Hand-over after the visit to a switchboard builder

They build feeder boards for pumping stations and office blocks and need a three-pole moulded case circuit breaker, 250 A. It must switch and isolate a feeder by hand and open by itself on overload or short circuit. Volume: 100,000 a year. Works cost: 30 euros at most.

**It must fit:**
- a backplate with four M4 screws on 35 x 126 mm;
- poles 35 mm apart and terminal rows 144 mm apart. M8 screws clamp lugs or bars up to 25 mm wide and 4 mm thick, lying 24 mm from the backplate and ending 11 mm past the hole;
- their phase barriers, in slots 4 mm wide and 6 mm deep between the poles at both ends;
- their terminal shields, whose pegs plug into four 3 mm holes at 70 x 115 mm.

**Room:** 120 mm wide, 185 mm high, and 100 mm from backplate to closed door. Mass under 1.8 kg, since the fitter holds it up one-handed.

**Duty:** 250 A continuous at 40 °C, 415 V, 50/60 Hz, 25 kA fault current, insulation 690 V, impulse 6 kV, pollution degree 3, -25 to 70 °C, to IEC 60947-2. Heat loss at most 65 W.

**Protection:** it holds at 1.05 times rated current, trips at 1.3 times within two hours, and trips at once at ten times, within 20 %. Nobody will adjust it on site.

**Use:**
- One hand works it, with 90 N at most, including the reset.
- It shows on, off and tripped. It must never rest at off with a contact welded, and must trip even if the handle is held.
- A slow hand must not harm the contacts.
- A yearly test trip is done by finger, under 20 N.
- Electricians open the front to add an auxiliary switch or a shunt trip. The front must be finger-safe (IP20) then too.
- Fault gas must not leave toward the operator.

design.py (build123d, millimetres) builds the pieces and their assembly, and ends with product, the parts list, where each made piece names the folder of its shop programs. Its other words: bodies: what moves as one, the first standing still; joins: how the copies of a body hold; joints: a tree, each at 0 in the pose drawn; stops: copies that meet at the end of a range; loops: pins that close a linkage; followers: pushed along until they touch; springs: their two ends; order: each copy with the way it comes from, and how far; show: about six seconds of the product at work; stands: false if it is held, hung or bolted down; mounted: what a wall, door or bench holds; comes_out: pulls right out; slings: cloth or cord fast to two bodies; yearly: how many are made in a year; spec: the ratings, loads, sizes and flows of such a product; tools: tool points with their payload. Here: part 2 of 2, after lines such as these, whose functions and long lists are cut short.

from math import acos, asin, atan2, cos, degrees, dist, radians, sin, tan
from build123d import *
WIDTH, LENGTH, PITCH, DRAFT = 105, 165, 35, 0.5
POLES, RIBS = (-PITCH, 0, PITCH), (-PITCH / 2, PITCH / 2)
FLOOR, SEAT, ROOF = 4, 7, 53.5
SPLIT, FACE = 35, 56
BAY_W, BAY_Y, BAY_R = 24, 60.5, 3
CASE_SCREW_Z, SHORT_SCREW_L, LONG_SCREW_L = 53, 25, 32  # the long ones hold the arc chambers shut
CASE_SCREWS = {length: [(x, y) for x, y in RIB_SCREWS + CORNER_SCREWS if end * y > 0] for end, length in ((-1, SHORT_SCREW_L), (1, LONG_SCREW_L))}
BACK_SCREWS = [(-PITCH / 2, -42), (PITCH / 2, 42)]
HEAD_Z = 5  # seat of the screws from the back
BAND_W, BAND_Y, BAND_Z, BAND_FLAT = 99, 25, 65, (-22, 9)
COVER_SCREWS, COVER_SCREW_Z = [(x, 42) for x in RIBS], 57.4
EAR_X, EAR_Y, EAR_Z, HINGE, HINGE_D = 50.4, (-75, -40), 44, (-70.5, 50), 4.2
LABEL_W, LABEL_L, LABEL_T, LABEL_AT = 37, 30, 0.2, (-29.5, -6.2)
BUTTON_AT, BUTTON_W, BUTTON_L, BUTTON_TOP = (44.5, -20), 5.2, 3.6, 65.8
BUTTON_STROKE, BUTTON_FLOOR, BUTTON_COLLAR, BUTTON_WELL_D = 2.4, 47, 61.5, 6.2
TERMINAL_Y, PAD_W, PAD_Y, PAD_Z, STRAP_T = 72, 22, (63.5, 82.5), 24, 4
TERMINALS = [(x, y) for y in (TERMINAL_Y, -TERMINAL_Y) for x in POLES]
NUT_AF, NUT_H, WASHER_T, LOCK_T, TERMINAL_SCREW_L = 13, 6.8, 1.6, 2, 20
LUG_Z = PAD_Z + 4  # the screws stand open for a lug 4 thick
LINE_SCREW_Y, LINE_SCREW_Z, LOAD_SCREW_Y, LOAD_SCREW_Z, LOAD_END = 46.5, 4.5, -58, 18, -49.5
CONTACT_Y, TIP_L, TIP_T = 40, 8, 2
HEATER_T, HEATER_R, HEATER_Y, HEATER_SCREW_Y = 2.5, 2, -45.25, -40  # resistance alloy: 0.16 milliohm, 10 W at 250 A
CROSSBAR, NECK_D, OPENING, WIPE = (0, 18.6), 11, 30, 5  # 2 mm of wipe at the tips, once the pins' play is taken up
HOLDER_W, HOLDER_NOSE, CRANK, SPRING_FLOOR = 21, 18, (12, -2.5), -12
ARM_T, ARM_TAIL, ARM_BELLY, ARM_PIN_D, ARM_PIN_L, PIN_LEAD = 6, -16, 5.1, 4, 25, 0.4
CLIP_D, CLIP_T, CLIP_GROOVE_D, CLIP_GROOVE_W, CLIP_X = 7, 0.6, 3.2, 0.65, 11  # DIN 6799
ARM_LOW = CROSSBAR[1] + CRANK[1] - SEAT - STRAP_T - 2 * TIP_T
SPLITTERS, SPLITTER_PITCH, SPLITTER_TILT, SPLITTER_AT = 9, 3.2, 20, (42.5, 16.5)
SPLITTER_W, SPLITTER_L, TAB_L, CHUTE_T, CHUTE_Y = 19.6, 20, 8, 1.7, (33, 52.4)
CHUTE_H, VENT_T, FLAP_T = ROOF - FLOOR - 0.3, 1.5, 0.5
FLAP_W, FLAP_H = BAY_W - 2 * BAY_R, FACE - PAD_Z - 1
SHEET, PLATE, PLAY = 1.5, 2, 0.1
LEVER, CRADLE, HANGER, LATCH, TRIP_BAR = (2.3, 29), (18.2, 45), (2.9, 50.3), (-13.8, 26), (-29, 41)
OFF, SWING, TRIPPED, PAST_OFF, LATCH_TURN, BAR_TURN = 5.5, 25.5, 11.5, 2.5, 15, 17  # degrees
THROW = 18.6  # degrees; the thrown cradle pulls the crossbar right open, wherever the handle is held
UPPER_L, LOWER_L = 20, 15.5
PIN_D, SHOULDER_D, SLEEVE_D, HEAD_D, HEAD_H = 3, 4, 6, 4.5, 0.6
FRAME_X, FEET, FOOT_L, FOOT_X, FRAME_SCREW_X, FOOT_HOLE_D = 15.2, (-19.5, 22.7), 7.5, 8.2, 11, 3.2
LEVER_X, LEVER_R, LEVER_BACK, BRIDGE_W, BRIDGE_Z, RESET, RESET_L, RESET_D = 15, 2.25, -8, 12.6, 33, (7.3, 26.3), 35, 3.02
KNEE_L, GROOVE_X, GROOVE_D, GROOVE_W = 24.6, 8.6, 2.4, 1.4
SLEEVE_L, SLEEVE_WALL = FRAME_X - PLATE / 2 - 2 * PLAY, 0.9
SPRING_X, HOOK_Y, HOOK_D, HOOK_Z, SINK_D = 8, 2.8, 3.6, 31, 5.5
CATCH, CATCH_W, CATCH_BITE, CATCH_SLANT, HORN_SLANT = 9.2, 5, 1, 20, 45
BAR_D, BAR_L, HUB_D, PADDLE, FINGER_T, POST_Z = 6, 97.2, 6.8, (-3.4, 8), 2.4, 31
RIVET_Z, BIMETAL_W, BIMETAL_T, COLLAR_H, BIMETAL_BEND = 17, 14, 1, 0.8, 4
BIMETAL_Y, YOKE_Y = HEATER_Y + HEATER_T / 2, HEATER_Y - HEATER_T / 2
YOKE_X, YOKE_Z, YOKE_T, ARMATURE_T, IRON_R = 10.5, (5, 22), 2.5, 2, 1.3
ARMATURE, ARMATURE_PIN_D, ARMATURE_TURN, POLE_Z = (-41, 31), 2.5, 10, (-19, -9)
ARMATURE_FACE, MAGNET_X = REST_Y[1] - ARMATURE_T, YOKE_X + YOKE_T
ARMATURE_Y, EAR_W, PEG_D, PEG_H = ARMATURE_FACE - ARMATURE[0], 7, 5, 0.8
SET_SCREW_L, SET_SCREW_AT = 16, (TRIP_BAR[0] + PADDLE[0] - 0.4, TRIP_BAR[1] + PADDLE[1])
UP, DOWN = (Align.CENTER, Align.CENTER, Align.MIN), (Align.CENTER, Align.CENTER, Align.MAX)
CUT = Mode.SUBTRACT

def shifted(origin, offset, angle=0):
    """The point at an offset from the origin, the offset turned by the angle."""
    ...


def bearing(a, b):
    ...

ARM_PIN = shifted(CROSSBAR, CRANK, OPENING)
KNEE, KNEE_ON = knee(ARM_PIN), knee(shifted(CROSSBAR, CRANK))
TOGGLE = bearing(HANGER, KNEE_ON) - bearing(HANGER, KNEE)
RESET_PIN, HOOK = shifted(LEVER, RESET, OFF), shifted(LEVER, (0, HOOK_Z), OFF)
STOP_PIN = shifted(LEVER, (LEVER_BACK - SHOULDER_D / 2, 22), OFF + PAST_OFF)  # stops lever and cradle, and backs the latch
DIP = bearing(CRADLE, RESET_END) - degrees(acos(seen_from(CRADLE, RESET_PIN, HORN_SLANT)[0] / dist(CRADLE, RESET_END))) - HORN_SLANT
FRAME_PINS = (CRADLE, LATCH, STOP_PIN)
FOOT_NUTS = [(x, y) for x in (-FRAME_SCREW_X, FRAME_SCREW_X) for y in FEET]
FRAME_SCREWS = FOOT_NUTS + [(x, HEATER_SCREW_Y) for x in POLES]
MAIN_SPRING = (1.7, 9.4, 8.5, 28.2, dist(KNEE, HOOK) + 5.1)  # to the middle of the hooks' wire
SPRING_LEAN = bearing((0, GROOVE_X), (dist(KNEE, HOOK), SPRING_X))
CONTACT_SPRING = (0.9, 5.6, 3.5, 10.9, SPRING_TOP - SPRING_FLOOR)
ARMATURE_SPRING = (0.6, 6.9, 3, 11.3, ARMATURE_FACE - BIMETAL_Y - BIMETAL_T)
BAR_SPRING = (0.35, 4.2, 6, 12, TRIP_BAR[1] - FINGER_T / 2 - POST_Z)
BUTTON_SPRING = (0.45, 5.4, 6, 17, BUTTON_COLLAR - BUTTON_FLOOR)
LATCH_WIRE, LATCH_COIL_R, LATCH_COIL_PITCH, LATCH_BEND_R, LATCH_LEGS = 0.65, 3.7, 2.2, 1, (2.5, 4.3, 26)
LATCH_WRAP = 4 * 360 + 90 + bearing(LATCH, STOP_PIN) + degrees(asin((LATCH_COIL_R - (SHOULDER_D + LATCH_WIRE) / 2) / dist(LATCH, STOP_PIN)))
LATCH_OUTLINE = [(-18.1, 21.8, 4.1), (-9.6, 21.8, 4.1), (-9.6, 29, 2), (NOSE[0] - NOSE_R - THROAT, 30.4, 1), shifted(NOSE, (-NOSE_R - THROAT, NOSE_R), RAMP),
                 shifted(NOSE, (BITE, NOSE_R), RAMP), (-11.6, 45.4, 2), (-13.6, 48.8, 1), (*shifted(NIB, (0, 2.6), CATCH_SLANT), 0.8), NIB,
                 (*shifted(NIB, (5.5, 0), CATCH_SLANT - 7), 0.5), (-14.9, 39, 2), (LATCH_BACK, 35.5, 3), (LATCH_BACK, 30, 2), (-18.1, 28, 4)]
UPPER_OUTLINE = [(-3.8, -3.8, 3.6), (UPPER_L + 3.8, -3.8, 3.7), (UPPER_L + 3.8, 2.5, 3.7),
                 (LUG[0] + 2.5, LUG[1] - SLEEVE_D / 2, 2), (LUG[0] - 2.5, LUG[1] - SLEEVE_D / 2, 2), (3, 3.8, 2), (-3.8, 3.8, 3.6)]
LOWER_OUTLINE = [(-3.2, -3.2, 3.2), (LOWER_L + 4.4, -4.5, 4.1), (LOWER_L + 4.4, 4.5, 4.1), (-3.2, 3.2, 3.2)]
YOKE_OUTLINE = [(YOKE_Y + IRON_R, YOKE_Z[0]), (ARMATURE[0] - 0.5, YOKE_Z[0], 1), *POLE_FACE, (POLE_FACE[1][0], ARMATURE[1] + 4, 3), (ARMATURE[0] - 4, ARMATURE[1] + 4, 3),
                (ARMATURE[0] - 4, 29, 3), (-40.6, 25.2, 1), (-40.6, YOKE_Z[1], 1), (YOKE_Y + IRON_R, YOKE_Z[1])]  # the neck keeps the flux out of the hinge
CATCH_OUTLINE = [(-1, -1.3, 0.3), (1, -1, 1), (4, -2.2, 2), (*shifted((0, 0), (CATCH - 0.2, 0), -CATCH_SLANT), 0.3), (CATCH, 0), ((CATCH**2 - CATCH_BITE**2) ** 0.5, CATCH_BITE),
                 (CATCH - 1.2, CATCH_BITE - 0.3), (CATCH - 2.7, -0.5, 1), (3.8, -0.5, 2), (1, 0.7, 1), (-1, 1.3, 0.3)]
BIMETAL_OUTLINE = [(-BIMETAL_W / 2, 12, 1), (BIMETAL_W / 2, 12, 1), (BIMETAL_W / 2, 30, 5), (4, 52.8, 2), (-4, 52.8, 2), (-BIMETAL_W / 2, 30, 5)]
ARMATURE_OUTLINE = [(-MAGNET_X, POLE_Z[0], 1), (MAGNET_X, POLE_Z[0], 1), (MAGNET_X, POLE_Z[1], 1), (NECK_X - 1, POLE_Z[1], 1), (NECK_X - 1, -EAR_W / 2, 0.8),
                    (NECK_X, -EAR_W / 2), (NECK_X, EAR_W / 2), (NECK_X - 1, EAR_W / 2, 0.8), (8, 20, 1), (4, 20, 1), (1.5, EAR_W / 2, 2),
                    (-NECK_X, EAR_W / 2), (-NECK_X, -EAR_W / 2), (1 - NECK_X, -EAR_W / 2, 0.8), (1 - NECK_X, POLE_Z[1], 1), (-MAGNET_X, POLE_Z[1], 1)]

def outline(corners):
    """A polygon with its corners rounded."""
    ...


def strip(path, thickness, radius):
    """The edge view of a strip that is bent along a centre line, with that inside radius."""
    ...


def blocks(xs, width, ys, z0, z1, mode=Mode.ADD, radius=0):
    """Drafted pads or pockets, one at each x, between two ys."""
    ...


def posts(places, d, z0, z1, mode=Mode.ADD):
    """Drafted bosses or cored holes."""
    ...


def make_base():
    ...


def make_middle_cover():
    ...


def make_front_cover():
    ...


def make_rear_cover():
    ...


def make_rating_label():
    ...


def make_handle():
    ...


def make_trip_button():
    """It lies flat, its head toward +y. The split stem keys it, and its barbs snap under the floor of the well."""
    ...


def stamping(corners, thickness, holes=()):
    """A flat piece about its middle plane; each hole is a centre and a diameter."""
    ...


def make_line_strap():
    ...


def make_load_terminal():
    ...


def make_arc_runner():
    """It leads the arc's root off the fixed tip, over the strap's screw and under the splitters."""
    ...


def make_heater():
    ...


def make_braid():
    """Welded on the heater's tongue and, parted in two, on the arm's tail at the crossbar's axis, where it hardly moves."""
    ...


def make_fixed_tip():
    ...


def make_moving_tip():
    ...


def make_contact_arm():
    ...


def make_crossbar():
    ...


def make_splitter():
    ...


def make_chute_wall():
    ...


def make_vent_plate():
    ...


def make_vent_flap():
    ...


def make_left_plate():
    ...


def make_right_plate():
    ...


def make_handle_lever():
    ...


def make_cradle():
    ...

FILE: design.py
def make_latch():
    return stamping(LATCH_OUTLINE, PLATE, [(LATCH, SHOULDER_D + PLAY)])


def make_upper_link():
    return stamping(UPPER_OUTLINE, SHEET, [((x, 0), PIN_D + PLAY) for x in (0, UPPER_L)])


def make_lower_link():
    return stamping(LOWER_OUTLINE, SHEET, [((0, 0), PIN_D + PLAY), ((LOWER_L, 0), ARM_PIN_D + PLAY)])


def shoulder_rivet(d, length, ends, riveted):
    """A shoulder about z = 0, with a tail through a sheet at each of its ends: as riveted, or as headed."""
    with BuildPart() as rivet:
        Cylinder(d / 2, length)
        for end in ends:
            with Locations(Location((0, 0, end * length / 2), (90 - 90 * end, 0, 0))):
                Cylinder(PIN_D / 2, SHEET + (0 if riveted else HEAD_H * (HEAD_D / PIN_D) ** 2), align=UP)
                if riveted:
                    with Locations((0, 0, SHEET)):
                        Cylinder(HEAD_D / 2, HEAD_H, align=UP)
    return rivet.part


def make_frame_pin(riveted=True):
    return shoulder_rivet(SHOULDER_D, 2 * FRAME_X, (-1, 1), riveted)


def make_link_rivet(riveted=True):
    return shoulder_rivet(SHOULDER_D, PLATE + 2 * PLAY, (-1, 1), riveted)


def make_lever_stud(riveted=True):
    return shoulder_rivet(SHOULDER_D, PLATE, (1,), riveted)


def grooves(z, d, width):
    with Locations((0, 0, -z), (0, 0, z)):
        Cylinder(2 * d, width, mode=CUT)
        Cylinder(d / 2, width)


def make_knee_pin():
    with BuildPart() as pin:
        Cylinder(PIN_D / 2, KNEE_L)
        Cylinder(HEAD_D / 2, PLATE)
        grooves(GROOVE_X, GROOVE_D, GROOVE_W)  # for the springs' hooks
    return pin.part


def make_arm_pin():
    with BuildPart() as pin:
        Cylinder(ARM_PIN_D / 2, ARM_PIN_L)
        chamfer(pin.edges().filter_by(GeomType.CIRCLE), PIN_LEAD)
        grooves(CLIP_X, CLIP_GROOVE_D, CLIP_GROOVE_W)
    return pin.part


def make_clip():
    with BuildPart() as clip:
        with BuildSketch():
            Circle(CLIP_D / 2)
            Circle(CLIP_GROOVE_D / 2, mode=CUT)
            Rectangle(CLIP_D, 2.7, align=(Align.MIN, Align.CENTER), mode=CUT)
        extrude(amount=CLIP_T)
    return clip.part


def tube(d, wall, length):
    with BuildPart() as piece:
        Cylinder(d / 2, length, align=UP)
        Hole(d / 2 - wall)
    return piece.part


def make_sleeve():
    return tube(SLEEVE_D, SLEEVE_WALL, SLEEVE_L)


def make_spring(wire, outer, coils, free, fitted):
    return tube(outer, wire, fitted)


def make_main_spring():
    wire, outer, coils, free, fitted = MAIN_SPRING
    loop, start = (outer - wire) / 2, outer - wire
    with BuildPart() as spring:
        with Locations((0, 0, start)):
            add(tube(outer, wire, fitted - 2 * start))
        with Locations((0, 0, loop), (0, 0, fitted - loop)):
            Torus(loop, wire / 2, rotation=(90, 0, 0))
        with Locations((0, 0, start), (0, 0, fitted - start)):  # where the wire crosses from coil to hook
            Box(wire / 2, 2 * loop, wire / 2)
        Cylinder(outer, fitted, align=UP, mode=Mode.INTERSECT)  # the hooks end at the fitted length
    return spring.part


def make_latch_spring():
    toe, short, long = LATCH_LEGS
    with BuildPart() as spring:
        with BuildLine() as wire:
            heel = (-LATCH_COIL_R, short + LATCH_BEND_R)
            FilletPolyline((*heel, -toe - LATCH_BEND_R), (*heel, 0), (-LATCH_COIL_R, 0, 0), radius=LATCH_BEND_R)
            coil = Helix(LATCH_COIL_PITCH, LATCH_COIL_PITCH * LATCH_WRAP / 360, LATCH_COIL_R, mode=Mode.PRIVATE).rotate(Axis.Z, 180)
            add(coil)
            Line(coil @ 1, coil @ 1 + Vector(0, -long).rotate(Axis.Z, LATCH_WRAP))
        with BuildSketch(Plane((*heel, -toe - LATCH_BEND_R))):
            Circle(LATCH_WIRE / 2)
        sweep(path=wire.wire())
    return spring.part


def make_catch():
    return stamping(CATCH_OUTLINE, CATCH_W)


def catch_insert():
    return Rot(X=CATCH_SLANT) * Plane.YZ.location * make_catch()


def make_trip_bar():
    reach = BUTTON_AT[1] - TRIP_BAR[0]
    with BuildPart() as bar:
        Cylinder(BAR_D / 2, BAR_L, rotation=(0, 90, 0))
        paddle = outline([(-BAR_D / 2, 0), (1.5, 0), (1.3, 2), (-0.7, PADDLE[1] + 1.5, 0.5), (PADDLE[0] + 0.4, PADDLE[1] + 1.5, 0.5), PADDLE])
        with BuildPart():  # paddles for the bimetals and armatures
            blocks([x + 2.5 for x in POLES], 12, (-6, 6), 0, 12)
            extrude(Plane.YZ * paddle, BAR_L / 2, both=True, mode=Mode.INTERSECT)
        with Locations(Location((0, 0.6, 0), (0, 90, 0))):  # hub round the catch
            Cylinder(HUB_D / 2, CATCH_W + 4)
        add(catch_insert(), mode=CUT)
        with Locations([(side * BUTTON_AT[0], reach / 2 + 1.5) for side in (-1, 1)]):  # fingers under the button and a shunt trip
            Box(6, reach + 3, FINGER_T)
        posts([(BUTTON_AT[0], reach)], 3, -FINGER_T / 2, -FINGER_T / 2 - 1.5)
    return bar.part


def make_bimetal():
    with BuildPart() as bimetal:
        add(stamping(BIMETAL_OUTLINE, BIMETAL_T, [((0, RIVET_Z), PIN_D + PLAY)]))
        with Locations((0, SET_SCREW_AT[1], -BIMETAL_T / 2)):  # drawn collar, tapped M3
            Cylinder((3 + BIMETAL_T) / 2, COLLAR_H, align=DOWN)
            Hole(1.5)
    return bimetal.part


def make_yoke():
    leg, back = YOKE_X + YOKE_T / 2, YOKE_Y - YOKE_T / 2
    with BuildPart() as yoke:
        extrude(Pos(Z=YOKE_Z[0]) * strip([(-leg, YOKE_Y + 2 * IRON_R), (-leg, back), (leg, back), (leg, YOKE_Y + 2 * IRON_R)], YOKE_T, IRON_R), YOKE_Z[1] - YOKE_Z[0])
        for x in (-leg, leg):
            add(Plane.YZ.offset(x) * stamping(YOKE_OUTLINE, YOKE_T, [(ARMATURE, ARMATURE_PIN_D + PLAY)]))
        with Locations(Location((0, back, RIVET_Z), (90, 0, 0))):
            Hole((PIN_D + PLAY) / 2)
    return yoke.part


def make_armature():
    ear, middle = YOKE_X - 2 * PLAY - ARMATURE_T / 2, ARMATURE_Y + ARMATURE_T / 2
    with BuildPart() as armature:
        add(Plane.XZ.offset(-middle) * stamping(ARMATURE_OUTLINE, ARMATURE_T))
        extrude(strip([(-ear, -EAR_W / 2), (-ear, middle), (ear, middle), (ear, -EAR_W / 2)], ARMATURE_T, IRON_R), EAR_W / 2, both=True)
        fillet(armature.edges().filter_by(Axis.X).group_by(Axis.Y)[0], 3)
        with Locations(Rot(Y=90)):
            Hole(ARMATURE_PIN_D / 2 + PLAY)
        with Locations(Location((0, ARMATURE_Y, RIVET_Z - ARMATURE[1]), (90, 0, 0))):  # half-sheared peg for the spring
            Cylinder(PEG_D / 2, PEG_H, align=UP)
            with Locations((0, 0, -ARMATURE_T)):
                Cylinder(PEG_D / 2, PEG_H, align=UP, mode=CUT)
    return armature.part


def make_screw(d, length, head_d, head_h, tapping=False):
    """A pan head screw with a cross recess."""
    with BuildPart() as screw:
        Cylinder(d / 2, length, align=DOWN)
        chamfer(screw.edges().sort_by(Axis.Z)[0], d * (0.35 if tapping else 0.12))
        Cylinder(head_d / 2, head_h, align=UP)
        fillet(screw.edges().sort_by(Axis.Z)[-1], head_h / 2)
        with Locations(Pos(Z=head_h), Location((0, 0, head_h), (0, 0, 90))):
            Box(0.55 * head_d, 0.14 * head_d, 1.2 * head_h, mode=CUT)
    return screw.part


def make_countersunk_screw():
    with BuildPart() as screw:
        with BuildSketch(Plane.XZ):
            Polygon((0, 0), (0, -9.5), (0.5, -9.5), (1.45, -8), (1.45, -1.7), (2.75, -0.4), (2.75, 0), align=None)
        revolve()
        with Locations(Rot(Z=0), Rot(Z=90)):
            Box(2.8, 0.7, 2.2, mode=CUT)
    return screw.part


def hex_socket(key, z, depth):
    with BuildSketch(Plane.XY.offset(z)) as socket:
        RegularPolygon(key / 2, 6, major_radius=False, rotation=30)
    extrude(socket.sketch, -depth, mode=CUT)


def make_strap_screw():
    """M4 with a button head."""
    with BuildPart() as screw:
        with BuildSketch(Plane.XZ):
            add(outline([(0, -6), (1.55, -6), (2, -5.5), (2, 0), (3.8, 0), (3.8, 0.35), (3, 1.6, 3), (1.55, 2.2), (0, 2.2)]))
        revolve()
        hex_socket(2.5, 2.2, 1.4)
    return screw.part


def make_set_screw():
    with BuildPart() as screw:
        Cylinder(1.5, SET_SCREW_L, align=DOWN)
        chamfer(screw.edges().sort_by(Axis.Z)[0], 0.35)
        hex_socket(1.5, 0, 2)
    return screw.part


def make_terminal_screw():
    """M8 with a captive spring washer and flat washer, whose underside is z = 0."""
    with BuildPart() as screw:
        with Locations((0, 0, WASHER_T + LOCK_T)):
            Cylinder(6.5, 8, align=UP)
            Cylinder(4, TERMINAL_SCREW_L, align=DOWN)
        fillet(screw.edges().sort_by(Axis.Z)[-1], 0.8)
        chamfer(screw.edges().sort_by(Axis.Z)[0], 0.6)
        hex_socket(6, WASHER_T + LOCK_T + 8, 4.4)
        Cylinder(8, WASHER_T, align=UP)
        with Locations((0, 0, WASHER_T)):
            Cylinder(7.2, LOCK_T, align=UP)
        with Locations((0, 6.5, WASHER_T)):
            Box(0.6, 4, LOCK_T, align=UP, mode=CUT)
    return screw.part


def make_nut(d, flats, height):
    with BuildPart() as nut:
        Cylinder(flats * 0.58, height, align=UP)
        chamfer(nut.edges().filter_by(GeomType.CIRCLE), flats * 0.06)
        with BuildSketch():
            RegularPolygon(flats / 2, 6, major_radius=False)
            Circle(d / 2, mode=CUT)
        extrude(amount=height, mode=Mode.INTERSECT)
    return nut.part


def make_dowel(d, length):
    with BuildPart() as pin:
        Cylinder(d / 2, length, align=UP)
        chamfer(pin.edges().filter_by(GeomType.CIRCLE), d / 10)
    return pin.part


def make_rivet():
    grip = BIMETAL_T + HEATER_T + YOKE_T
    with BuildPart() as rivet:
        with Locations((0, 0, -1)):
            Sphere(2.8)
        split(bisect_by=Plane.XY)
        mirror(about=Plane.XY.offset(-grip / 2))
        Cylinder(PIN_D / 2, grip, align=DOWN)
    return rivet.part


UPRIGHT = Location((0, 0, LENGTH / 2), (90, 0, 0))  # on its panel, line end up


def at(x=0, y=0, z=0, turn=0):
    """The place of a piece that is drawn as it lies in the case, turned about x."""
    return UPRIGHT * Location((x, y, z), (turn, 0, 0))


def across(x=0, point=(0, 0), turn=0):
    """The place of a plate or pin of the mechanism, whose own z runs across the poles."""
    return at(x, *point, turn) * Plane.YZ.location


def spot(x, y, z):
    return list(at(x, y, z).position)


if __name__ == "__main__":
    line_strap, load_terminal, heater, braid = make_line_strap(), make_load_terminal(), make_heater(), make_braid()
    fixed_tip, moving_tip, contact_arm = make_fixed_tip(), make_moving_tip(), make_contact_arm()
    splitter, chute_wall, vent_plate, vent_flap = make_splitter(), make_chute_wall(), make_vent_plate(), make_vent_flap()
    bimetal, yoke, armature = make_bimetal(), make_yoke(), make_armature()
    short_screw, long_screw = [make_screw(2.9, length, 5.5, 2.4, True) for length in CASE_SCREWS]
    strap_screw = make_strap_screw()
    in_groove = Pos(Z=-(GROOVE_D + MAIN_SPRING[0]) / 2)
    assembly = Compound(children=[
        at() * make_base(),  # Base-1
        at() * make_middle_cover(),  # Middle cover-1
        at() * make_front_cover(),  # Front cover-1
        at() * make_rear_cover(),  # Rear cover-1
        at(*LABEL_AT, BAND_Z + LABEL_T / 2) * make_rating_label(),  # Rating label-1
        at(0, *LEVER, OFF) * make_handle(),  # Handle-1
        at(*BUTTON_AT, 0, 90) * make_trip_button(),  # Trip button-1
        at(*BUTTON_AT, BUTTON_FLOOR) * make_spring(*BUTTON_SPRING),  # Button spring-1
        *[at(x, y, CASE_SCREW_Z) * short_screw for x, y in CASE_SCREWS[SHORT_SCREW_L]],  # Case screw
        *[at(x, y, CASE_SCREW_Z) * long_screw for x, y in CASE_SCREWS[LONG_SCREW_L]],  # Long case screw
        *[at(x, y, COVER_SCREW_Z) * Rot(Z=45) * make_screw(3.5, 13, 6.6, 2.9, True) for x, y in COVER_SCREWS],  # Cover screw
        *[at(x, y, 0, 180) * make_countersunk_screw() for x, y in BACK_SCREWS],  # Countersunk screw
        at(0, *LEVER, OFF) * Location((0, 0, BRIDGE_Z - SHEET - 0.4), (180, 0, 0)) * make_countersunk_screw(),  # Countersunk screw-3
        *[at(x, y, LUG_Z) * make_terminal_screw() for x, y in TERMINALS],  # Terminal screw
        *[at(x, y, PAD_Z - STRAP_T - NUT_H) * make_nut(8, NUT_AF, NUT_H) for x, y in TERMINALS],  # Terminal nut
        *[at(x) * line_strap for x in POLES],  # Line strap
        *[at(x, 0, PAD_Z - STRAP_T / 2) * Rot(Z=180) * load_terminal for x in POLES],  # Load terminal
        *[at(x) * heater for x in POLES],  # Heater
        *[at(x, LINE_SCREW_Y, LINE_SCREW_Z, 180) * strap_screw for x in POLES],  # Strap screw
        *[at(x, LOAD_SCREW_Y, LOAD_SCREW_Z, 180) * strap_screw for x in POLES],  # Strap screw
        *[at(x, CONTACT_Y, SEAT + STRAP_T) * fixed_tip for x in POLES],  # Fixed tip
        *[at(x) * make_arc_runner() for x in POLES],  # Arc runner
        *[at(x, *ARM_PIN, OPENING - WIPE) * Pos(0, CONTACT_Y - CRANK[0], -ARM_LOW - TIP_T) * moving_tip for x in POLES],  # Moving tip
        *[across(x, ARM_PIN, OPENING - WIPE) * contact_arm for x in POLES],  # Contact arm
        *[across(x, ARM_PIN) * make_arm_pin() for x in POLES],  # Arm pin
        *[across(x + side * CLIP_X - CLIP_T / 2, ARM_PIN, 90) * make_clip() for x in POLES for side in (-1, 1)],  # Clip
        *[at(x, *CROSSBAR, OPENING) * Pos(Z=SPRING_FLOOR) * make_spring(*CONTACT_SPRING) for x in POLES],  # Contact spring
        *[at(x) * braid for x in POLES],  # Braid
        at(0, *CROSSBAR, OPENING) * make_crossbar(),  # Crossbar-1
        *[at(x, *shifted(SPLITTER_AT, (0, k * SPLITTER_PITCH)), SPLITTER_TILT) * Rot(Z=90) * splitter for x in POLES for k in range(SPLITTERS)],  # Splitter
        *[across(x + side * (SPLITTER_W + CHUTE_T) / 2) * chute_wall for x in POLES for side in (-1, 1)],  # Chute wall
        *[at(x, CHUTE_Y[1] + VENT_T / 2, 0, 90) * vent_plate for x in POLES],  # Vent plate
        *[at(x, BAY_Y, FACE, DRAFT - 90) * Pos(0, FLAP_H / 2 + 0.5, FLAP_T / 2) * vent_flap for x in POLES],  # Vent flap
        at() * make_left_plate(),  # Left plate-1
        at() * make_right_plate(),  # Right plate-1
        *[at(x, y, HEAD_Z, 180) * make_screw(3, 6, 5.6, 2.4) for x, y in FRAME_SCREWS],  # Frame screw
        *[at(x, y, SEAT + SHEET) * Rot(Z=30) * make_nut(3, 5.5, 2.4) for x, y in FOOT_NUTS],  # Foot nut
        *[across(0, point) * make_frame_pin() for point in FRAME_PINS],  # Frame pin
        *[across(side * (FRAME_X - PLATE / 2), LEVER) * Rot(X=90 - 90 * side) * make_lever_stud() for side in (-1, 1)],  # Lever stud
        *[across(x, point) * make_sleeve() for point in (CRADLE, LATCH) for x in (PLAY - FRAME_X, PLATE / 2 + PLAY)],  # Sleeve
        at(0, *LEVER, OFF) * make_handle_lever(),  # Handle lever-1
        across(-RESET_L / 2, RESET_PIN) * make_dowel(RESET_D, RESET_L),  # Reset pin-1
        across() * make_cradle(),  # Cradle-1
        across() * make_latch(),  # Latch-1
        across(PLATE / 2 + LATCH_BEND_R, LATCH) * make_latch_spring(),  # Latch spring-1
        across(0, HANGER) * make_link_rivet(),  # Link rivet-1
        across(0, KNEE) * make_knee_pin(),  # Knee pin-1
        *[across(side * ((PLATE + SHEET) / 2 + PLAY), HANGER, bearing(HANGER, KNEE)) * make_upper_link() for side in (-1, 1)],  # Upper link
        *[across(side * ((ARM_T + SHEET) / 2 + PLAY), KNEE, bearing(KNEE, ARM_PIN)) * make_lower_link() for side in (-1, 1)],  # Lower link
        *[at(side * GROOVE_X, *KNEE, bearing(KNEE, HOOK) - 90) * Rot(0, side * SPRING_LEAN, -side * 90) * in_groove * make_main_spring() for side in (-1, 1)],  # Main spring
        at(0, *TRIP_BAR) * make_trip_bar(),  # Trip bar-1
        across(0, TRIP_BAR, CATCH_SLANT) * make_catch(),  # Catch-1
        at(*BUTTON_AT, POST_Z) * make_spring(*BAR_SPRING),  # Trip bar spring-1
        *[at(x, BIMETAL_Y + BIMETAL_T / 2, 0, 90) * bimetal for x in POLES],  # Bimetal
        *[at(x, SET_SCREW_AT[0] - SET_SCREW_L, SET_SCREW_AT[1], 90) * make_set_screw() for x in POLES],  # Calibration screw
        *[at(x, BIMETAL_Y, SET_SCREW_AT[1], 90) * make_nut(3, 5.5, 1.5) for x in POLES],  # Lock nut
        *[at(x) * yoke for x in POLES],  # Yoke
        *[at(x, YOKE_Y - YOKE_T, RIVET_Z, 90) * make_rivet() for x in POLES],  # Rivet
        *[at(x, *ARMATURE) * armature for x in POLES],  # Armature
        *[across(x - MAGNET_X, ARMATURE) * make_dowel(ARMATURE_PIN_D, 2 * MAGNET_X) for x in POLES],  # Armature pin
        *[at(x, ARMATURE_FACE, RIVET_Z, 90) * make_spring(*ARMATURE_SPRING) for x in POLES],  # Armature spring
    ])


def made(material, finish, *names, **more):
    return {name: {"folder": name.lower().replace(" ", "_"), "material": material, "finish": finish, **more} for name in names}


def copies(name, last, first=1):
    return [f"{name}-{n}" for n in range(first, last + 1)]


def hinge(name, on, point, way=1, travel=None, back=0, **more):
    return {"name": name, "type": "hinge", "on": on, "moves": name, "at": spot(more.pop("x", 0), *point), "axis": [way, 0, 0],
            **({"range": [-back, travel]} if travel else {}), **more}


def put(names, way, travel):
    return {"put": [names] if isinstance(names, str) else names, "from": way, "travel": travel}


FRONT, BACK, LEFT, RIGHT, LINE, LOAD = [0, -1, 0], [0, 1, 0], [-1, 0, 0], [1, 0, 0], [0, 0, 1], [0, 0, -1]
CASE_GREY, THREE, UNSCREWED = "#38363f plastic", (1, 2, 3), 8 * 360


def leaning(angle):
    """Out of the front, leaning toward the load end."""
    return [0, -cos(radians(angle)), -sin(radians(angle))]


def cycle(cause):
    """Closing, tripping by the cause, and reset."""
    off = {"cradle": 0, "crossbar": 0, "handle": 0}
    moves = [({"handle": SWING}, 0.6), ({"crossbar": OPENING, "cradle": 0}, 0.2), (cause, 0.8), ({"latch": LATCH_TURN}, 0.15),
             ({"cradle": THROW, "crossbar": 0, "handle": TRIPPED}, 0.4), ({**off, "cradle": THROW / 4, "handle": TRIPPED / 2}, 0.4), (off, 0.3),
             ({**off, "cradle": -DIP, "handle": -PAST_OFF, "latch": 0}, 0.2), (dict.fromkeys(cause, 0), 0.3), (off, 0.15)]
    return [{"move": move, "seconds": seconds} for move, seconds in moves]


product = {
    "name": "Three-pole moulded case circuit breaker, 250 A",
    "yearly": 100000,
    "pieces": {
        **made("BMC", CASE_GREY, "Base", "Middle cover"),
        **made("PC V0", "#3b3a44 plastic", "Front cover"),
        **made("PC V0", CASE_GREY, "Rear cover"),
        **made("PC V0", "#d81e34 plastic", "Trip button"),
        **made("polyester film", "#00a040 plastic", "Rating label"),
        **made("PA6-GF30 V0", "#2c2b31 plastic", "Handle"),
        **made("bakelite", "black plastic", "Crossbar"),
        **made("bakelite", "#8a6a45 plastic", "Trip bar"),
        **made("PA6-GF30 V0", "#a8403a plastic", "Chute wall"),
        **made("vulcanised fibre", "#a8403a plastic", "Vent plate"),
        **made("aramid paper", "#2c2b31 plastic", "Vent flap", flexible=True),
        **made("copper ETP", "silver", "Line strap", "Load terminal"),
        **made("copper ETP", "copper", "Contact arm"),
        **made("nickel silver", "nickel", "Heater"),
        **made("silver contact AgSnO2", "silver", "Fixed tip", "Moving tip"),
        **made("steel DC01", "zinc steel", "Left plate", "Right plate", "Splitter", "Yoke", "Armature"),
        **made("steel DC01", "copper", "Arc runner"),
        **made("sintered steel", "steel", "Catch"),
        **made("steel C45", "blackened steel", "Handle lever", "Cradle", "Latch", "Upper link", "Lower link"),
        **made("case-hardening steel 16MnCr5", "blackened steel", "Frame pin", "Link rivet", "Lever stud", set=True),
        **made("case-hardening steel 16MnCr5", "blackened steel", "Knee pin", "Arm pin"),
        **made("mild steel S235", "zinc steel", "Sleeve"),
        **made("bimetal strip steel", "steel", "Bimetal", threads=[
            {"male": False, "d": 3, "pitch": 0.5, "from": [0, SET_SCREW_AT[1], BIMETAL_T / 2], "to": [0, SET_SCREW_AT[1], -BIMETAL_T / 2 - COLLAR_H]}]),
        **made("spring steel", "blackened steel", "Main spring", "Contact spring", "Armature spring", "Trip bar spring", "Button spring", "Latch spring"),
        "Terminal screw": {"bought": "socket cap screw M8 x 20 with captive spring washer and washer, DIN 6900", "material": "steel", "finish": "zinc steel", "grams": 18,
                           "threads": [{"male": True, "d": 8, "pitch": 1.25, "from": [0, 0, 0], "to": [0, 0, WASHER_T + LOCK_T - TERMINAL_SCREW_L]}]},
        "Terminal nut": {"bought": "ISO4032 M8"},
        "Case screw": {"bought": "TAPPING 2.9x25", "finish": "blackened steel"},
        "Long case screw": {"bought": "TAPPING 2.9x32", "finish": "blackened steel"},
        "Cover screw": {"bought": "TAPPING 3.5x13", "finish": "blackened steel"},
        "Countersunk screw": {"bought": "countersunk tapping screw ISO 7050 ST2.9 x 9.5", "material": "steel", "finish": "zinc steel", "grams": 0.4,
                              "threads": [{"male": True, "d": 2.9, "pitch": -1.1, "from": [0, 0, -1.7], "to": [0, 0, -9.5]}]},
        "Strap screw": {"bought": "ISO7380 M4x6"},
        "Frame screw": {"bought": "ISO7045 M3x6"},
        "Foot nut": {"bought": "ISO4032 M3", "finish": "steel"},  # unplated, with weld pips
        "Calibration screw": {"bought": "ISO4026 M3x16"},
        "Lock nut": {"bought": "ISO4035 M3"},
        "Rivet": {"bought": "RIVET 3x6"},  # named by its grip; 10 long before it is set
        "Clip": {"bought": "DIN6799 3.2"},
        "Braid": {"bought": "flexible copper braid 50 mm2, strands 0.05, 40 long, with compacted ends", "material": "copper braid", "finish": "copper", "grams": 18},
        "Reset pin": {"bought": "hardened oversize dowel pin 3.02 x 35", "material": "steel", "finish": "steel", "grams": 1.9},
        "Armature pin": {"bought": "ISO2338 2.5x26"},
    },
    "bodies": {
        "case": ["Base-1"],
        "handle": ["Handle lever-1", "Handle-1", "Countersunk screw-3", "Reset pin-1"],
        "front cover": ["Front cover-1", "Rating label-1"],
        **{f"cover screw {n}": [f"Cover screw-{n}"] for n in (1, 2)},
        "crossbar": ["Crossbar-1", *copies("Arm pin", 3), *copies("Clip", 6)],
        **{f"arm {n}": [f"Contact arm-{n}", f"Moving tip-{n}"] for n in THREE},
        "cradle": ["Cradle-1"],
        "upper links": ["Upper link-1", "Upper link-2", "Link rivet-1", "Knee pin-1"],  # the knee pin is captive by its collar, and free to turn
        "lower links": ["Lower link-1", "Lower link-2"],
        "latch": ["Latch-1"],
        "trip bar": ["Trip bar-1", "Catch-1"],
        "button": ["Trip button-1"],
        **{f"armature {n}": [f"Armature-{n}"] for n in THREE},
        **{f"bimetal {n}": [f"Bimetal-{n}", f"Calibration screw-{n}", f"Lock nut-{n}"] for n in THREE},
        **{f"terminal {n}": [f"Terminal screw-{n}"] for n in range(1, 7)},
    },
    "joins": [
        *[[f"{a}-{n}", f"{b}-{n}", how] for n in THREE for a, b, how in (
            ("Fixed tip", "Line strap", "solder"), ("Arc runner", "Line strap", "solder"), ("Moving tip", "Contact arm", "solder"),  # silver brazed
            ("Heater", "Load terminal", "solder"), ("Braid", "Heater", "weld"), ("Braid", "Contact arm", "weld"))],
        ["Trip bar-1", "Catch-1", "overmould"],
        # the tabs grip for handling; in use the channel's walls keep each chute together
        *[[f"Splitter-{k + 1}", f"Chute wall-{k // SPLITTERS * 2 + side}", "press"] for k in range(3 * SPLITTERS) for side in (1, 2)],
        *[[pin, plate, "stake"] for n, plate in ((1, "Left plate-1"), (2, "Right plate-1")) for pin in (*copies("Frame pin", 3), f"Lever stud-{n}")],
        *[["Link rivet-1", link, "stake"] for link in copies("Upper link", 2)],
        *[[f"Foot nut-{n}", "Left plate-1" if n < 3 else "Right plate-1", "weld"] for n in range(1, 5)],  # projection welded before plating
        ["Reset pin-1", "Handle lever-1", "press"],  # the well's walls also keep it from walking out
        *[[flap, "Middle cover-1", "glue"] for flap in copies("Vent flap", 3)],  # behind the outlet only: arc gas folds it out over the screw's head
        ["Front cover-1", "Middle cover-1", "snap"],  # the ears spring their pegs into the hinge
        ["Trip button-1", "Middle cover-1", "snap"],
        ["Rating label-1", "Front cover-1", "glue"],
    ],
    "joints": [
        # the main springs hold the handle past centre at ON and at OFF; the cradle dips only while it is pushed past OFF
        hinge("handle", "case", LEVER, -1, SWING, PAST_OFF, after={"cradle": -DIP}),
        hinge("crossbar", "case", CROSSBAR, -1, OPENING, after={"handle": SWING, "cradle": 0}),  # the toggle snaps it over by itself
        *[hinge(f"arm {n}", "crossbar", ARM_PIN, 1, WIPE + 1, x=x) for n, x in zip(THREE, POLES)],  # a fault blows them further open
        hinge("cradle", "case", CRADLE, -1, THROW, DIP, after={"button": BUTTON_STROKE, "latch": LATCH_TURN, "handle": TRIPPED, "crossbar": 0},
              holds_by=["Latch-1", "Cradle-1"]),
        hinge("upper links", "cradle", HANGER, 1, TOGGLE, 3, after={"handle": SWING, "cradle": 0}),
        hinge("lower links", "upper links", KNEE),
        hinge("latch", "case", LATCH, 1, LATCH_TURN, after={"button": BUTTON_STROKE}, holds_by=["Catch-1", "Latch-1"]),  # any trip frees it
        hinge("trip bar", "case", TRIP_BAR, -1, BAR_TURN),
        {"name": "button", "type": "slide", "on": "case", "moves": "button", "at": spot(*BUTTON_AT, BAND_Z), "axis": BACK, "range": [0, BUTTON_STROKE]},
        *[hinge(f"armature {n}", "case", ARMATURE, -1, ARMATURE_TURN, x=x) for n, x in zip(THREE, POLES)],
        *[hinge(f"bimetal {n}", "case", (BIMETAL_Y, RIVET_Z), -1, BIMETAL_BEND, x=x, flexes=f"Bimetal-{n}", holds_by="load") for n, x in zip(THREE, POLES)],
        *[{"name": f"terminal {n}", "type": "screw", "on": "case", "moves": f"terminal {n}", "at": spot(x, y, PAD_Z), "axis": FRONT,
           "pitch": 1.25, "range": [(PAD_Z - LUG_Z) / 1.25 * 360, UNSCREWED], "comes_out": True} for n, (x, y) in enumerate(TERMINALS, 1)],
        *[{"name": f"cover screw {n}", "type": "screw", "on": "case", "moves": f"cover screw {n}", "at": spot(x, y, FACE), "axis": FRONT,
           "pitch": 0.45 * 3.5, "range": [0, UNSCREWED], "comes_out": True} for n, (x, y) in enumerate(COVER_SCREWS, 1)],
        hinge("front cover", "case", HINGE, 1, 210, after={"cover screw 1": UNSCREWED, "cover screw 2": UNSCREWED}, holds_by="hand"),
    ],
    "loops": [{"between": ["lower links", "crossbar"], "at": spot(0, *ARM_PIN), "axis": RIGHT}],
    "slings": [[f"Braid-{n}", "case", f"arm {n}"] for n in THREE],
    "followers": [
        *[{"joint": f"arm {n}", "between": [f"Moving tip-{n}", f"Fixed tip-{n}"], "toward": -1} for n in THREE],
        {"joint": "trip bar", "between": ["Trip bar-1", "Trip button-1", *copies("Armature", 3), *copies("Calibration screw", 3)], "toward": -1},
    ],
    "stops": [
        {"joint": "handle", "at": -PAST_OFF, "between": ["Handle lever-1", "Frame pin-3"]},
        {"joint": "handle", "at": SWING, "between": ["Handle lever-1", "Sleeve-1"]},
        {"joint": "crossbar", "at": 0, "between": ["Crossbar-1", "Base-1"]},
        {"joint": "upper links", "at": TOGGLE, "between": ["Upper link-1", "Sleeve-1"]},
        {"joint": "cradle", "at": THROW, "between": ["Cradle-1", "Frame pin-3"]},
        {"joint": "trip bar", "at": 0, "between": ["Trip bar-1", "Middle cover-1"]},
        {"joint": "button", "at": 0, "between": ["Trip button-1", "Middle cover-1"]},
        {"joint": "button", "at": BUTTON_STROKE, "between": ["Trip button-1", "Middle cover-1"]},
        *[{"joint": f"armature {n}", "at": turn, "between": [f"Armature-{n}", f"{stop}-{n}"]} for n in THREE for turn, stop in ((0, "Heater"), (ARMATURE_TURN, "Yoke"))],
    ],

    "springs": [
        *[{"copy": f"Main spring-{n}", "from": ["upper links", spot(side * GROOVE_X, *KNEE)],
           "to": ["handle", spot(side * SPRING_X, *HOOK)]} for n, side in ((1, -1), (2, 1))],
        *[{"copy": f"Contact spring-{n}", "from": ["crossbar", spot(x, *shifted(CROSSBAR, (0, SPRING_FLOOR), OPENING))],
           "to": [f"arm {n}", spot(x, *shifted(CROSSBAR, (0, SPRING_FLOOR + CONTACT_SPRING[4]), OPENING))]} for n, x in zip(THREE, POLES)],
        *[{"copy": f"Armature spring-{n}", "from": ["case", spot(x, BIMETAL_Y + BIMETAL_T, RIVET_Z)],
           "to": [f"armature {n}", spot(x, ARMATURE_FACE, RIVET_Z)]} for n, x in zip(THREE, POLES)],
        {"copy": "Latch spring-1", "from": ["case", spot(5, STOP_PIN[0] + 2.3, STOP_PIN[1])], "to": ["latch", spot(0, *shifted(LATCH, (-LATCH_COIL_R, LATCH_LEGS[1] + LATCH_BEND_R)))]},
        {"copy": "Trip bar spring-1", "from": ["case", spot(*BUTTON_AT, POST_Z)], "to": ["trip bar", spot(*BUTTON_AT, POST_Z + BAR_SPRING[4])]},
        {"copy": "Button spring-1", "from": ["case", spot(*BUTTON_AT, BUTTON_FLOOR)], "to": ["button", spot(*BUTTON_AT, BUTTON_COLLAR)]},
    ],
    "order": [
        {"put": ["Base-1"]},
        put(copies("Terminal nut", 6), FRONT, 30),
        *[step for n in THREE for step in (
            {"group": f"line {n}", "steps": [{"put": [f"Line strap-{n}"]}, put(f"Fixed tip-{n}", FRONT, 20), put(f"Arc runner-{n}", FRONT, 20)]},
            put(f"@line {n}", FRONT, 45),
            {"group": f"contact {n}", "steps": [
                {"put": [f"Contact arm-{n}"]}, put([f"Moving tip-{n}", f"Braid-{n}"], leaning(180 + OPENING - WIPE), 15)]},
            {"group": f"pole {n}", "steps": [
                {"put": [f"Load terminal-{n}"]}, put(f"Heater-{n}", FRONT, 25), put(f"@contact {n}", FRONT, 25),
                {"put": [f"Yoke-{n}"], "path": [[0, 2.3, -0.3], [0, 0, -4], [0, 35, 0]]}, put(f"Bimetal-{n}", FRONT, 30), put(f"Rivet-{n}", LOAD, 10),
                put(f"Armature spring-{n}", LINE, 2), put(f"Armature-{n}", FRONT, 45), put(f"Armature pin-{n}", RIGHT, 30),
                put(f"Calibration screw-{n}", LOAD, 15), put(f"Lock nut-{n}", LOAD, 10)]},
            {"group": f"chute {n}", "steps": [
                {"put": [f"Chute wall-{2 * n - 1}"]}, put(copies("Splitter", n * SPLITTERS, (n - 1) * SPLITTERS + 1), RIGHT, 5), put(f"Chute wall-{2 * n}", RIGHT, 5)]})],
        {"group": "toggle", "steps": [
            {"put": ["Upper link-1"]}, put(["Link rivet-1", "Knee pin-1"], RIGHT, 15), put("Cradle-1", RIGHT, 15), put("Upper link-2", RIGHT, 15),
            put("Lower link-1", LEFT, 15), put("Lower link-2", RIGHT, 15)]},
        {"group": "lever", "steps": [
            {"put": ["Handle lever-1"]}, put("Reset pin-1", RIGHT, 35), put(copies("Main spring", 2), LOAD, 5),
            put("Handle-1", leaning(OFF), 10), put("Countersunk screw-3", leaning(180 + OFF), 12)]},
        *[{"group": name, "steps": [{"put": [f"{name} plate-1"]}, put(copies("Foot nut", 2 * n, 2 * n - 1), way, 10), put(f"Lever stud-{n}", way, 8)]}
          for n, name, way in ((1, "Left", RIGHT), (2, "Right", LEFT))],
        {"group": "mechanism", "steps": [  # riveted up and tested by itself
            {"put": ["Frame pin-1"]}, put("@toggle", RIGHT, 35), put("Sleeve-1", LEFT, 20), put("Sleeve-2", RIGHT, 20),
            put("@lever", FRONT, 45),  # the springs' lower hooks are then pulled over the knee pin
            put("@Left", LEFT, 15), put(["Frame pin-2", "Frame pin-3"], RIGHT, 40), put("Sleeve-3", RIGHT, 35), put("Latch-1", RIGHT, 25),
            put("Sleeve-4", RIGHT, 20), put("Latch spring-1", RIGHT, 25), put("@Right", RIGHT, 15)]},
        {"group": "works", "steps": [
            {"put": ["Crossbar-1"]}, put(copies("Contact spring", 3), leaning(OPENING), 25), put("@pole 2", leaning(OPENING), 35),
            {"put": ["@mechanism"], "path": [[0, -2, 2], [0, -50, 0]]}, put("Arm pin-2", RIGHT, 60),
            put("@pole 1", leaning(OPENING), 35), put("Arm pin-1", LEFT, 25), put("@pole 3", leaning(OPENING), 35), put("Arm pin-3", RIGHT, 25),
            put(copies("Clip", 6), BACK, 25)]},
        put("@works", FRONT, 60),
        put(copies("Strap screw", 6) + copies("Frame screw", 7), BACK, 30),
        *[put(f"@chute {n}", FRONT, 60) for n in THREE],
        put(copies("Vent plate", 3), FRONT, 55),
        put("Trip bar spring-1", FRONT, 20),
        {"group": "bar", "steps": [{"put": ["Catch-1"]}, put("Trip bar-1", LOAD, 10)]},
        {"put": ["@bar"], "path": [[4.5, 0, 0], [0, -3.5, 0], [18, 0, 0], [0, -30, 0]]},  # the poles are calibrated now, to where the catch lets go
        put("Middle cover-1", FRONT, 80),
        put(copies("Case screw", 4) + copies("Long case screw", 4), FRONT, 40),
        put(copies("Vent flap", 3), LINE, 25),
        put("Button spring-1", FRONT, 15),
        put("Trip button-1", FRONT, 25),
        put("Front cover-1", FRONT, 50),
        put(copies("Cover screw", 2) + ["Rating label-1"], FRONT, 20),
        put("Rear cover-1", BACK, 10),
        put(copies("Countersunk screw", 2), BACK, 12),
        put(copies("Terminal screw", 6), FRONT, 50),
    ],
    "show": cycle(dict.fromkeys([f"bimetal {n}" for n in THREE], BIMETAL_BEND)) + cycle({"button": BUTTON_STROKE}),
    "spec": {
        "size": [WIDTH, 96, LENGTH], "grams": 1580, "volts": 415, "amps": 250, "hz": 50, "ka": 25, "bil_kv": 6,
        "watts_lost": 55, "cooling": "AN", "ip": 20, "celsius": [-25, 70], "hot": dict.fromkeys(copies("Heater", 3), 125),  # IP20 at the front only; the terminals are open
        # the fixing holes take M4 screws on 35 x 126
        "mates": [[f"{pad}-{n}", "lug M8", spot(x, y, PAD_Z), FRONT] for pad, y in (("Line strap", TERMINAL_Y), ("Load terminal", -TERMINAL_Y)) for n, x in zip(THREE, POLES)],
        "swap": {"pull": FRONT, "grip": "Middle cover-1", "release": "screws", "live": False, "tools": True},
        "work": [{"drive": "button", "by": "finger", "out": "trip bar", "travel": 10}],
        "loads": [{"joint": "handle", "newtons": 100}],
    },
    "stands": False,
    "mounted": ["Base-1"],
}
